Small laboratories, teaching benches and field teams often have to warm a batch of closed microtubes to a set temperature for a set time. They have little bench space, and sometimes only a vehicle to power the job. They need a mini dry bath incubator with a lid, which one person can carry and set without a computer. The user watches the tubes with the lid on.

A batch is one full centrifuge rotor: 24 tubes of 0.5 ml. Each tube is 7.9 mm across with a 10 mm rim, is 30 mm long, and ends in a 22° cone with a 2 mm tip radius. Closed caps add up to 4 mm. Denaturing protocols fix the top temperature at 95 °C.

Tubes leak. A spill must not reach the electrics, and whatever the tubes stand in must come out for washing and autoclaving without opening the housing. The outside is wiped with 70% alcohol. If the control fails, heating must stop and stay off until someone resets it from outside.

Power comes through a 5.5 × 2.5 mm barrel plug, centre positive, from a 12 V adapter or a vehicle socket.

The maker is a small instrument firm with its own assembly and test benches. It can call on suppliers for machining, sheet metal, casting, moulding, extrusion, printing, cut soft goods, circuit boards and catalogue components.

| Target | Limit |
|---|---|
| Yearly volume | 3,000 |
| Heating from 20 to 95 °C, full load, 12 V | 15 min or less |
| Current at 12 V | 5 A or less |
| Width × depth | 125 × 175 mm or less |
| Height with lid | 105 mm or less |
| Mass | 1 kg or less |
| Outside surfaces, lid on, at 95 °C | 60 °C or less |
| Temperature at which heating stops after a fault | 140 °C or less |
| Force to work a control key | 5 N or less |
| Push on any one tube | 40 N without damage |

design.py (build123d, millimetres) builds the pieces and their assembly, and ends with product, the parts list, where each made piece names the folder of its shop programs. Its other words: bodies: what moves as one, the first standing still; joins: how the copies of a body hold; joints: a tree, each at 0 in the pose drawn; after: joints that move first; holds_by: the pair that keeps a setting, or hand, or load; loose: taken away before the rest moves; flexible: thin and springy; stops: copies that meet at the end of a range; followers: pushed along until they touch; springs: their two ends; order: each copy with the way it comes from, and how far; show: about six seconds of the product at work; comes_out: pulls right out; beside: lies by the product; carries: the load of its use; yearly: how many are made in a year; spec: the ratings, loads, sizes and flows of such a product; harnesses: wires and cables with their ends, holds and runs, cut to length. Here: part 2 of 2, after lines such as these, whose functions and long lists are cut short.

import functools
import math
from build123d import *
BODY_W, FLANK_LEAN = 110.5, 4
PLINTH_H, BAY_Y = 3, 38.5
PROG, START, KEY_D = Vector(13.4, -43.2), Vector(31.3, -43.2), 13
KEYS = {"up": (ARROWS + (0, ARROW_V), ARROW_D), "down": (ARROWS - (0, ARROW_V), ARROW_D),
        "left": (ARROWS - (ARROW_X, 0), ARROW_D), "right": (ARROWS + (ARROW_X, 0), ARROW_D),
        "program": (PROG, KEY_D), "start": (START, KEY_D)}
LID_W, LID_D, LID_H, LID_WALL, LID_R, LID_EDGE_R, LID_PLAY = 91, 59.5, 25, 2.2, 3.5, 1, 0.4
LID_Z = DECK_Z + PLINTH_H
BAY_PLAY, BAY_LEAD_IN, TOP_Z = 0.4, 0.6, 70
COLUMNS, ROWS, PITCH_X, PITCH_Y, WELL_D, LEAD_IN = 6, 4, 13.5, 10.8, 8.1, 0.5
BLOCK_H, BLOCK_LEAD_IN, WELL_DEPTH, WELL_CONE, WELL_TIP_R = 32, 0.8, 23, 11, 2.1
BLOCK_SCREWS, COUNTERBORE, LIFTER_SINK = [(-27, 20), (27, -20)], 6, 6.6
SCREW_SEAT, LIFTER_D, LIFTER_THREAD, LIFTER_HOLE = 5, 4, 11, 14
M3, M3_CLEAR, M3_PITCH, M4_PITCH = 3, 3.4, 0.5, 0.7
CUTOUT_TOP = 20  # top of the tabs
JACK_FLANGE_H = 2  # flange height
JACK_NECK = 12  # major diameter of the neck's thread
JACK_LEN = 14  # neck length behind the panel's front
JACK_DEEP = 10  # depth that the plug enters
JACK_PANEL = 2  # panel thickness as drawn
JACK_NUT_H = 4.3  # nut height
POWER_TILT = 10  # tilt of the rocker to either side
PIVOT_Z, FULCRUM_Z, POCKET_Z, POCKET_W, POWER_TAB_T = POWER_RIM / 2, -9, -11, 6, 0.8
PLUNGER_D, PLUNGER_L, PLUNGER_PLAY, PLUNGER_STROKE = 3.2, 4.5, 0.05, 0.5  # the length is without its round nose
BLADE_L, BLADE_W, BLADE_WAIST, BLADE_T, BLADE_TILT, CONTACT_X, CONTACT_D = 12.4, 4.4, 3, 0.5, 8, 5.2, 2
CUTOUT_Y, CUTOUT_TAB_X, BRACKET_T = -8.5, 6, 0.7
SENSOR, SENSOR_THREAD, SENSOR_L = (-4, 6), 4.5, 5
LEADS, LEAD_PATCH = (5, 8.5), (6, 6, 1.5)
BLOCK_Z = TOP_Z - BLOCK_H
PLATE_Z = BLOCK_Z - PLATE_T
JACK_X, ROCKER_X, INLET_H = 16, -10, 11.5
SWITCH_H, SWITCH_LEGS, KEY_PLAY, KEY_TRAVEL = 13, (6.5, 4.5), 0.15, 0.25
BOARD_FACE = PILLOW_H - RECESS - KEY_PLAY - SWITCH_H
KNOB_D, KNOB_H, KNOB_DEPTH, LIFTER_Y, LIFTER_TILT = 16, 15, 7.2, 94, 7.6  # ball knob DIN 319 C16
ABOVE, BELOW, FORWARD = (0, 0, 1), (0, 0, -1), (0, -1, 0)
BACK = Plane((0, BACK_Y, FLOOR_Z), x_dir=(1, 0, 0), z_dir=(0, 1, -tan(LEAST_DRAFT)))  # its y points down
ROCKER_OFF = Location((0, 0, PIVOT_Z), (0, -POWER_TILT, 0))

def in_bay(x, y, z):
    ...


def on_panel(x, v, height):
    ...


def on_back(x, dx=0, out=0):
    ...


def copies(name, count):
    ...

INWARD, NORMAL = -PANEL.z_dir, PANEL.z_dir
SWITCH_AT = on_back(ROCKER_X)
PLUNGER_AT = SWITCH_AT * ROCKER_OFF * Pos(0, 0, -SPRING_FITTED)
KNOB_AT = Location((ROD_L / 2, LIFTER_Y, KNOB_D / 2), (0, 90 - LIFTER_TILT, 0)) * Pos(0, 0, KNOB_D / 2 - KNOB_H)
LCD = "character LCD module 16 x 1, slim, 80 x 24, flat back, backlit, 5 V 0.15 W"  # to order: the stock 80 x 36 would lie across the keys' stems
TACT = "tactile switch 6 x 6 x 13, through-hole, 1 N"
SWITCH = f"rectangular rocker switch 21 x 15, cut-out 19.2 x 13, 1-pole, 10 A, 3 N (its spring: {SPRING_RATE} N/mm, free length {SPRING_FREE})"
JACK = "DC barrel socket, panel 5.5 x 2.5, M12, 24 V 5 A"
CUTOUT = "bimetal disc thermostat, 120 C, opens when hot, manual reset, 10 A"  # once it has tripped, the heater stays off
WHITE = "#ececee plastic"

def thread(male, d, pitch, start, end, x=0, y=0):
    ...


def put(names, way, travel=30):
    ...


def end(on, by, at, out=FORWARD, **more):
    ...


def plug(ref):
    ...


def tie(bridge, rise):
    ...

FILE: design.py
HARNESSES = [  # each ends in a loop under the board, long enough to plug it in with the shell on its side beside the base
    {"name": "Power", "after": "Power switch-1",  # the jack is fed by an outside adapter of 12 V 5 A
     "ends": {"pin": end("Jack contacts-1", "solder", on_back(JACK_X, out=-18.5)), "sleeve": end("Jack contacts-1", "solder", on_back(JACK_X, 4, -18.5)),
              "in": end("Power switch-1", "spade 4.8", on_back(ROCKER_X, 7, -20)), "out": end("Power switch-1", "spade 4.8", on_back(ROCKER_X, 0, -20)),
              "board": plug("J1")},
     "holds": {"fork": {"at": [21, 32, 11], "along": FORWARD}, "tie": tie(0, 1.7)},
     "runs": [{"via": ["pin", 26, "fork"], "cover": "shrink"}, {"via": ["sleeve", 26, "fork"], "cover": "shrink"},
              ["in", 36, [2, 39, 10], "fork"], ["out", 44, [-4, 38, 8], [10, 38, 7], "fork"],
              ["fork", 19, "tie", 140, [23, -20, 10], [26, -42, 10], [41, -42, 10], [43, -12, 11], [39, -2, 17], "board"]],
     "wires": [["JACK", "pin.1", "in.1", "AWG20 red silicone", 4.1], ["VIN", "out.1", "board.1", "AWG20 red silicone", 4.1],
               ["GND", "sleeve.1", "board.2", "AWG20 black silicone", 4.1]]},
    {"name": "Heater", "after": "@post 4",  # the flags go on while the stack is still off the base
     "ends": {"foil": end("Heater-1", "lead", in_bay(*LEADS, PLATE_Z - LEAD_PATCH[2]), BELOW, row=[1, 0, 0], pitch=3),
              "in": end("Cut-out tabs-1", "flag", in_bay(-CUTOUT_TAB_X, CUTOUT_Y - 3.2, PLATE_Z - CUTOUT_TOP + 4)),
              "out": end("Cut-out tabs-1", "flag", in_bay(CUTOUT_TAB_X, CUTOUT_Y - 3.2, PLATE_Z - CUTOUT_TOP + 4)), "board": plug("J2")},
     "holds": {"fork": {"at": [6, 6, 13], "along": FORWARD}, "tie": {**tie(1, 1.7), "after": "Post screw-4"}},
     "runs": [["foil", 54, [10, 44, 21], [13, 32, 19], [12, 18, 16], "fork"], ["in", 22, "fork"], ["out", 18, "fork"],
              ["fork", 15, "tie", 135, [10, -30, 10], [4, -44, 10], [-10, -40, 10], [-11, -12, 11], [-2, -2, 18], "board"]],
     "wires": [["+12V", "board.1", "in.1", "AWG20 red silicone", 4], ["HOT", "out.1", "foil.1", "AWG20 white silicone", 4],
               ["DRAIN", "foil.2", "board.3", "AWG20 white silicone", 4]]},
    {"name": "Sensor", "after": "@post 4",
     "ends": {"ntc": end("Temperature sensor-1", "lead", in_bay(*SENSOR, PLATE_Z - SENSOR_L), BELOW, row=[1, 0, 0], pitch=1), "board": plug("J3")},
     "holds": {"tie": {**tie(2, 1), "after": "Post screw-4"}},
     "runs": [{"via": ["ntc", 66, [-10, 44, 22], [-19, 36, 18], [-20, 14, 12], "tie",
                       150, [-20, -30, 9], [-26, -46, 9], [-42, -42, 9], [-44, -12, 11], [-37, -4, 19], "board"], "cover": "twisted"}],
     "wires": [["NTC", "ntc.1", "board.1", "AWG26 blue PTFE", 0.002], ["GND", "ntc.2", "board.2", "AWG26 black PTFE", 0.002]]},
]


def act(name, travel, grip, at, by, curve, hold="Shell-1", source="worked", **what):
    return {"act": name, **what, "from": travel[0], "to": travel[1], "grip": grip, "at": at.position, "hold": hold, "by": by, "curve": curve, "source": source}


UNSCREWED, LID_LIFT, BLOCK_LIFT = 360 * SCREW_SEAT / M3_PITCH, 50, 40
LID_GRIP = in_bay(0, -LID_D / 2, LID_Z + LID_H / 2)
ACTS = [
    act("lift", (0, 50), "Shell-1", Pos(BODY_W / 2 - 2, 20, 30), ["weight"], [[0, 7.1], [50, 7.1]], hold=None, mate="bench"),
    act("plug in", (0, JACK_DEEP), "DC jack-1", on_back(JACK_X, out=JACK_FLANGE_H), ["the jack's contact spring"], [[0, 0], [3, 2], [5, 9], [7, 5], [10, 6]],
        source="estimate for such jacks", mate="barrel plug 5.5 x 2.5"),
    act("switch on", (0, 2 * POWER_TILT), "Rocker-1", on_back(ROCKER_X, 6, 4.5), ["Rocker spring-1", ["Rocker plunger-1", "Contact blade-1"]],
        [[0, 3], [6.5, 2.3], [7.5, 0.6], [13, 0], [19.5, -0.7], [20, 0]], joint="rocker"),
    act("lift lid", (0, LID_LIFT), "Lid-1", LID_GRIP, ["weight"], [[0, 0.3], [LID_LIFT, 0.3]], joint="lid"),
    act("put lid on", (LID_LIFT, 0), "Lid-1", LID_GRIP, ["weight"], [[LID_LIFT, -0.3], [0, -0.3]], joint="lid"),
    act("key press", (0, KEY_TRAVEL), "Key stem-6", on_panel(START.X, START.Y, BOARD_FACE + SWITCH_H), ["the switch's snap dome", "the overlay's pillow"],
        [[0, 1.1], [0.15, 2.8], [0.2, 2.3], [KEY_TRAVEL, 3]], joint="start"),  # the finger is on the pillow, which first closes the key's play
    act("tube from hole", (0, WELL_DEPTH), "Block-1", in_bay(PITCH_X / 2, -1.5 * PITCH_Y, TOP_Z), ["weight", "the well's cone"],
        [[0, 0.3], [1, 0.05], [WELL_DEPTH, 0.01]], source="estimate", mate="tube 0.5"),
    act("undo block screw with a hex key", (0, UNSCREWED), "Block screw-2", in_bay(*BLOCK_SCREWS[1], BLOCK_Z + SCREW_SEAT + 3),
        [["Block screw-2", "Block-1"], ["Block screw-2", "Heat plate-1"]], [[0, 400], [20, 5], [UNSCREWED, 2]],
        source="estimate, for a screw tightened to 0.5 N m", joint="front screw"),
    act("raise block with the lifter", (0, BLOCK_LIFT), "Block-1", in_bay(0, 0, TOP_Z), ["weight"], [[0, 2.6], [BLOCK_LIFT, 2.6]],
        joint="block"),  # the hand is on the lifter's grip, once that is screwed into the block
]

product = {
    "name": "Mini dry bath incubator with lid",
    "yearly": 3000,
    "pieces": {
        "Shell": {"folder": "shell", "material": "PC-ABS V0", "finish": WHITE},
        "Base": {"folder": "base", "material": "PC-ABS V0", "finish": WHITE},
        "Collar": {"folder": "collar", "material": "PBT-GF30 V0", "finish": WHITE},
        "Lid": {"folder": "lid", "material": "PC", "finish": "#3c55e6 clear plastic"},
        "Block": {"folder": "block", "material": "aluminium 6061-T6", "finish": "anodised aluminium"},
        "Heat plate": {"folder": "heat_plate", "material": "aluminium 6061-T6", "finish": "aluminium"},
        "Insulating pad": {"folder": "pad", "material": "silicone", "finish": "#b5482f rubber"},  # soft closed-cell silicone sponge
        "Clamp plate": {"folder": "clamp_plate", "material": "galvanised steel DX51D", "finish": "zinc steel"},
        "Post": {"folder": "post", "material": "PBT-GF30 V0", "finish": "black plastic"},
        "Key overlay": {"folder": "overlay", "material": "PC", "finish": "#dcdde2 plastic", "flexible": True},
        "Window pane": {"folder": "pane", "material": "PC", "finish": "clear"},
        "Control board": {"folder": "board", "material": "FR4", "finish": "green"},
        "Lifter rod": {"folder": "lifter_rod", "material": "stainless steel 303", "finish": "stainless steel"},
        "Lifter grip": {"bought": "ball knob DIN 319 C16, M4, black", "material": "phenolic plastic", "finish": "polished black plastic", "grams": 2.8,
                        "threads": [thread(False, LIFTER_D, M4_PITCH, 0, KNOB_DEPTH)]},
        "Heater": {"bought": "etched foil heater in polyimide, 73 x 42.5, 12 V 48 W, with leads", "material": "polyimide", "finish": "orange plastic",
                   "grams": 2},  # no stock size: a heater maker etches it to this outline; adhesive places it and the pad clamps it
        "Thermal cut-out": {"bought": CUTOUT, "material": "phenolic", "finish": "black plastic", "grams": 2.4},
        "Cut-out cap": {"bought": CUTOUT, "material": "aluminium", "finish": "aluminium", "grams": 0.8},
        "Cut-out bracket": {"bought": CUTOUT, "material": "zinc steel", "finish": "zinc steel", "grams": 1.5},
        "Cut-out tabs": {"bought": CUTOUT, "material": "tinned brass", "finish": "tin", "grams": 1.4},
        "Temperature sensor": {"bought": "NTC thermistor 10k 0.5%, M3 stud, with leads", "material": "brass", "finish": "brass", "grams": 1.3,
                               "threads": [thread(True, M3, M3_PITCH, 0, -SENSOR_THREAD)]},
        "DC jack": {"bought": JACK, "material": "pa6, glass-filled", "finish": "black plastic", "grams": 2, "threads": [thread(True, JACK_NECK, 1, -JACK_LEN, 0)]},
        "Jack contacts": {"bought": JACK, "material": "brass, nickel-plated", "finish": "nickel", "grams": 0.55},
        "Jack nut": {"bought": JACK, "material": "brass, nickel-plated", "finish": "nickel", "grams": 2.1,
                     "threads": [thread(False, JACK_NECK, 1, -JACK_PANEL - JACK_NUT_H, -JACK_PANEL)]},
        "Power switch": {"bought": SWITCH, "material": "pa66", "finish": "black plastic", "grams": 2.8},
        "Rocker": {"bought": SWITCH, "material": "pa66", "finish": "black plastic", "grams": 0.9},
        "Rocker plunger": {"bought": SWITCH, "material": "pa66", "finish": "white plastic", "grams": 0.03},
        "Rocker spring": {"bought": SWITCH, "material": "spring steel", "finish": "steel", "grams": 0.06},
        "Contact blade": {"bought": SWITCH, "material": "brass, silver-plated", "finish": "silver", "grams": 0.22},
        "Key switch": {"bought": TACT, "material": "pa6", "finish": "black plastic", "grams": 0.25},
        "Key stem": {"bought": TACT, "material": "pom", "finish": "grey plastic", "grams": 0.14},
        "LCD board": {"bought": LCD, "material": "glass-filled epoxy board", "finish": "green", "grams": 6},
        "LCD bezel": {"bought": LCD, "material": "mild steel", "finish": "black", "grams": 5},
        "LCD screen": {"bought": LCD, "material": "glass", "finish": "#b4bfae, lit", "grams": 9},
        "LCD header": {"bought": "pin header 1x16, 2.54 mm pitch, straight", "material": "brass", "finish": "black plastic", "grams": 0.9},
        "Spacer": {"bought": "round spacer M2.5 x 3, bore 2.7, outside 5, nylon", "material": "pa6", "finish": "white plastic", "grams": 0.05},
        "Foot": {"bought": "self-adhesive rubber foot 12 x 3.5, 2 kg", "material": "rubber", "finish": "black rubber", "grams": 0.4},
        "Block screw": {"bought": "ISO4762 M3x10", "material": "stainless steel 304", "finish": "stainless steel"},
        "Post stud": {"bought": "ISO4017 M3x12"},
        "Post screw": {"bought": "TAPPING 2.9x9.5"},
        "Cut-out screw": {"bought": "ISO7045 M3x5"},
        "Case screw": {"bought": "TAPPING 2.9x9.5"},
        "Collar screw": {"bought": "TAPPING 2.2x8"},
        "Board screw": {"bought": "TAPPING 2.2x8"},
        "LCD screw": {"bought": "TAPPING 2.2x12"},
    },
    "bodies": {"frame": ["Base-1"], "lid": ["Lid-1"], "block": ["Block-1"], "rocker": ["Rocker-1", "Rocker spring-1"],
               "plunger": ["Rocker plunger-1"], "blade": ["Contact blade-1"],
               "rear screw": ["Block screw-1"], "front screw": ["Block screw-2"],
               **{key: [stem] for key, stem in zip(KEYS, copies("Key stem", 6))}},
    "joins": [["Key overlay-1", "Shell-1", "glue"], ["Key overlay-1", "Window pane-1", "glue"], ["Window pane-1", "Shell-1", "glue"],
              ["Heater-1", "Heat plate-1", "glue"], ["Power switch-1", "Base-1", "snap"],
              ["Collar-1", "Shell-1", "glue"],  # screws hold it; silicone run into the seam keeps spills out
              ["Lifter grip-1", "Lifter rod-1", "glue"],  # thread lock
              *[[post, stud, "overmould"] for post, stud in zip(copies("Post", 4), copies("Post stud", 4))],
              *[[spacer, "Control board-1", "glue"] for spacer in copies("Spacer", 4)],  # tacked on over pins, before the display is soldered
              ["LCD header-1", "Control board-1", "solder"], ["LCD header-1", "LCD board-1", "solder"],
              *[[switch, "Control board-1", "solder"] for switch in copies("Key switch", 6)],
              *[[foot, "Base-1", "glue"] for foot in copies("Foot", 4)]],
    "joints": [
        {"name": "lid", "type": "slide", "on": "frame", "moves": "lid", "at": [0, BAY_Y, LID_Z], "axis": ABOVE, "range": [0, LID_LIFT], "loose": True},
        *[{"name": name, "type": "screw", "on": "frame", "moves": name, "at": [x, BAY_Y + y, BLOCK_Z], "axis": ABOVE, "pitch": M3_PITCH,
           "range": [0, UNSCREWED], "comes_out": True, "after": {"lid": LID_LIFT}} for name, (x, y) in zip(("rear screw", "front screw"), BLOCK_SCREWS)],
        {"name": "block", "type": "slide", "on": "frame", "moves": "block", "at": [0, BAY_Y, BLOCK_Z], "axis": ABOVE, "range": [0, BLOCK_LIFT], "loose": True,
         "after": {"lid": LID_LIFT, "rear screw": UNSCREWED, "front screw": UNSCREWED}},  # the loosened screws ride out in their counterbores
        {"name": "rocker", "type": "hinge", "on": "frame", "moves": "rocker", "at": on_back(ROCKER_X, out=PIVOT_Z).position, "axis": BACK.y_dir, "range": [0, 2 * POWER_TILT],
         "holds_by": ["Rocker plunger-1", "Contact blade-1"]},
        {"name": "plunger", "type": "slide", "on": "rocker", "moves": "plunger", "at": PLUNGER_AT.position, "axis": PLUNGER_AT.z_axis.direction, "range": [0, PLUNGER_STROKE]},
        {"name": "blade", "type": "hinge", "on": "frame", "moves": "blade", "at": on_back(ROCKER_X, out=FULCRUM_Z).position, "axis": -BACK.y_dir, "range": [0, 2 * BLADE_TILT]},
        *[{"name": key, "type": "slide", "on": "frame", "moves": key, "at": on_panel(at.X, at.Y, BOARD_FACE).position, "axis": INWARD, "range": [0, KEY_TRAVEL]}
          for key, (at, d) in KEYS.items()],
    ],
    "stops": [*[{"joint": "rocker", "at": at, "between": ["Rocker-1", "Power switch-1"]} for at in (0, 2 * POWER_TILT)],
              *[{"joint": "blade", "at": at, "between": ["Contact blade-1", "Power switch-1"]} for at in (0, 2 * BLADE_TILT)]],
    "followers": [{"joint": "plunger", "between": ["Rocker plunger-1", "Contact blade-1"], "toward": -1},
                  {"joint": "blade", "between": ["Contact blade-1", "Rocker plunger-1"], "toward": 1}],  # the plunger tips it once past the fulcrum, and back in the same way
    "springs": [{"copy": "Rocker spring-1", "from": ["rocker", (SWITCH_AT * ROCKER_OFF).position], "to": ["plunger", PLUNGER_AT.position]}],
    "order": [
        *[{"group": f"post {i}", "steps": [{"put": [f"Post stud-{i}"]}, put([f"Post-{i}"], BELOW)]} for i in range(1, 5)],  # moulded on
        {"group": "stack", "steps": [
            {"put": ["Heat plate-1"]}, put(["Heater-1"], BELOW),
            put(["Thermal cut-out-1", "Cut-out cap-1", "Cut-out bracket-1", "Cut-out tabs-1"], BELOW), put(copies("Cut-out screw", 2), BELOW),
            put(["Temperature sensor-1"], BELOW), put(["Insulating pad-1"], BELOW), put(["Clamp plate-1"], BELOW),
            *[put([f"@post {i}"], BELOW) for i in range(1, 5)]]},
        {"group": "board", "steps": [
            {"put": ["Control board-1"]}, put(copies("Key switch", 6) + copies("Key stem", 6), NORMAL), put(["LCD header-1"], NORMAL),
            put(copies("Spacer", 4), NORMAL), put(["LCD board-1", "LCD bezel-1", "LCD screen-1"], NORMAL)]},
        {"group": "top", "steps": [
            {"put": ["Shell-1"]}, put(["Collar-1"], BELOW, 70), put(copies("Collar screw", 4), BELOW, 60), put(["@board"], INWARD, 70),
            put(copies("LCD screw", 4) + copies("Board screw", 2), INWARD, 60), put(["Window pane-1"], NORMAL), put(["Key overlay-1"], NORMAL)]},
        {"group": "lifter", "steps": [{"put": ["Lifter rod-1"]}, put(["Lifter grip-1"], KNOB_AT.z_axis.direction)]},
        {"put": ["Base-1"]}, put(["DC jack-1", "Jack contacts-1"], BACK.z_dir), {"put": ["Jack nut-1"], "path": [-20 * BACK.z_dir, [0, 0, 50]]},
        put(["Power switch-1", "Rocker-1", "Rocker plunger-1", "Rocker spring-1", "Contact blade-1"], BACK.z_dir),
        put(["@stack"], ABOVE, 50), put(copies("Post screw", 4), BELOW),
        put(["@top"], ABOVE, 60), put(copies("Case screw", 4), BELOW, 60),
        put(copies("Foot", 4), BELOW), put(["Block-1"], ABOVE, 40), put(copies("Block screw", 2), ABOVE, 45), put(["Lid-1"], ABOVE), put(["@lifter"], [0, 1, 0]),
    ],
    "harnesses": HARNESSES,
    "carries": [{"on": ["Block-1"], "newtons": 50}],
    "beside": ["Lifter rod-1", "Lifter grip-1"],
    "show": [{"move": {"rocker": 2 * POWER_TILT}, "seconds": 0.5}, {"light": True, "seconds": 0.5}, {"move": {"lid": LID_LIFT}, "seconds": 1.5},
             {"move": {"lid": 0}, "seconds": 1.5},
             *[{"move": {key: travel}, "seconds": 0.3} for key in ("program", "up", "start") for travel in (KEY_TRAVEL, 0)]],
    "spec": {"size": [BODY_W, None, LID_Z + LID_H], "grams": 720, "volts": 12, "watts": 48, "mates": [["Block-1", "tube 0.5 hole"]], "acts": ACTS,
             "hot": {"Heater-1": 130},  # the foil at full power, as the block nears 100
             "wetted": ["Block-1"], "meets": ["water", "ethanol", "autoclave"],  # only the block, taken out for cleaning; samples touch only their tubes
             "range_c": [25, 100]},  # it only heats, from 5 above a room of 20
}
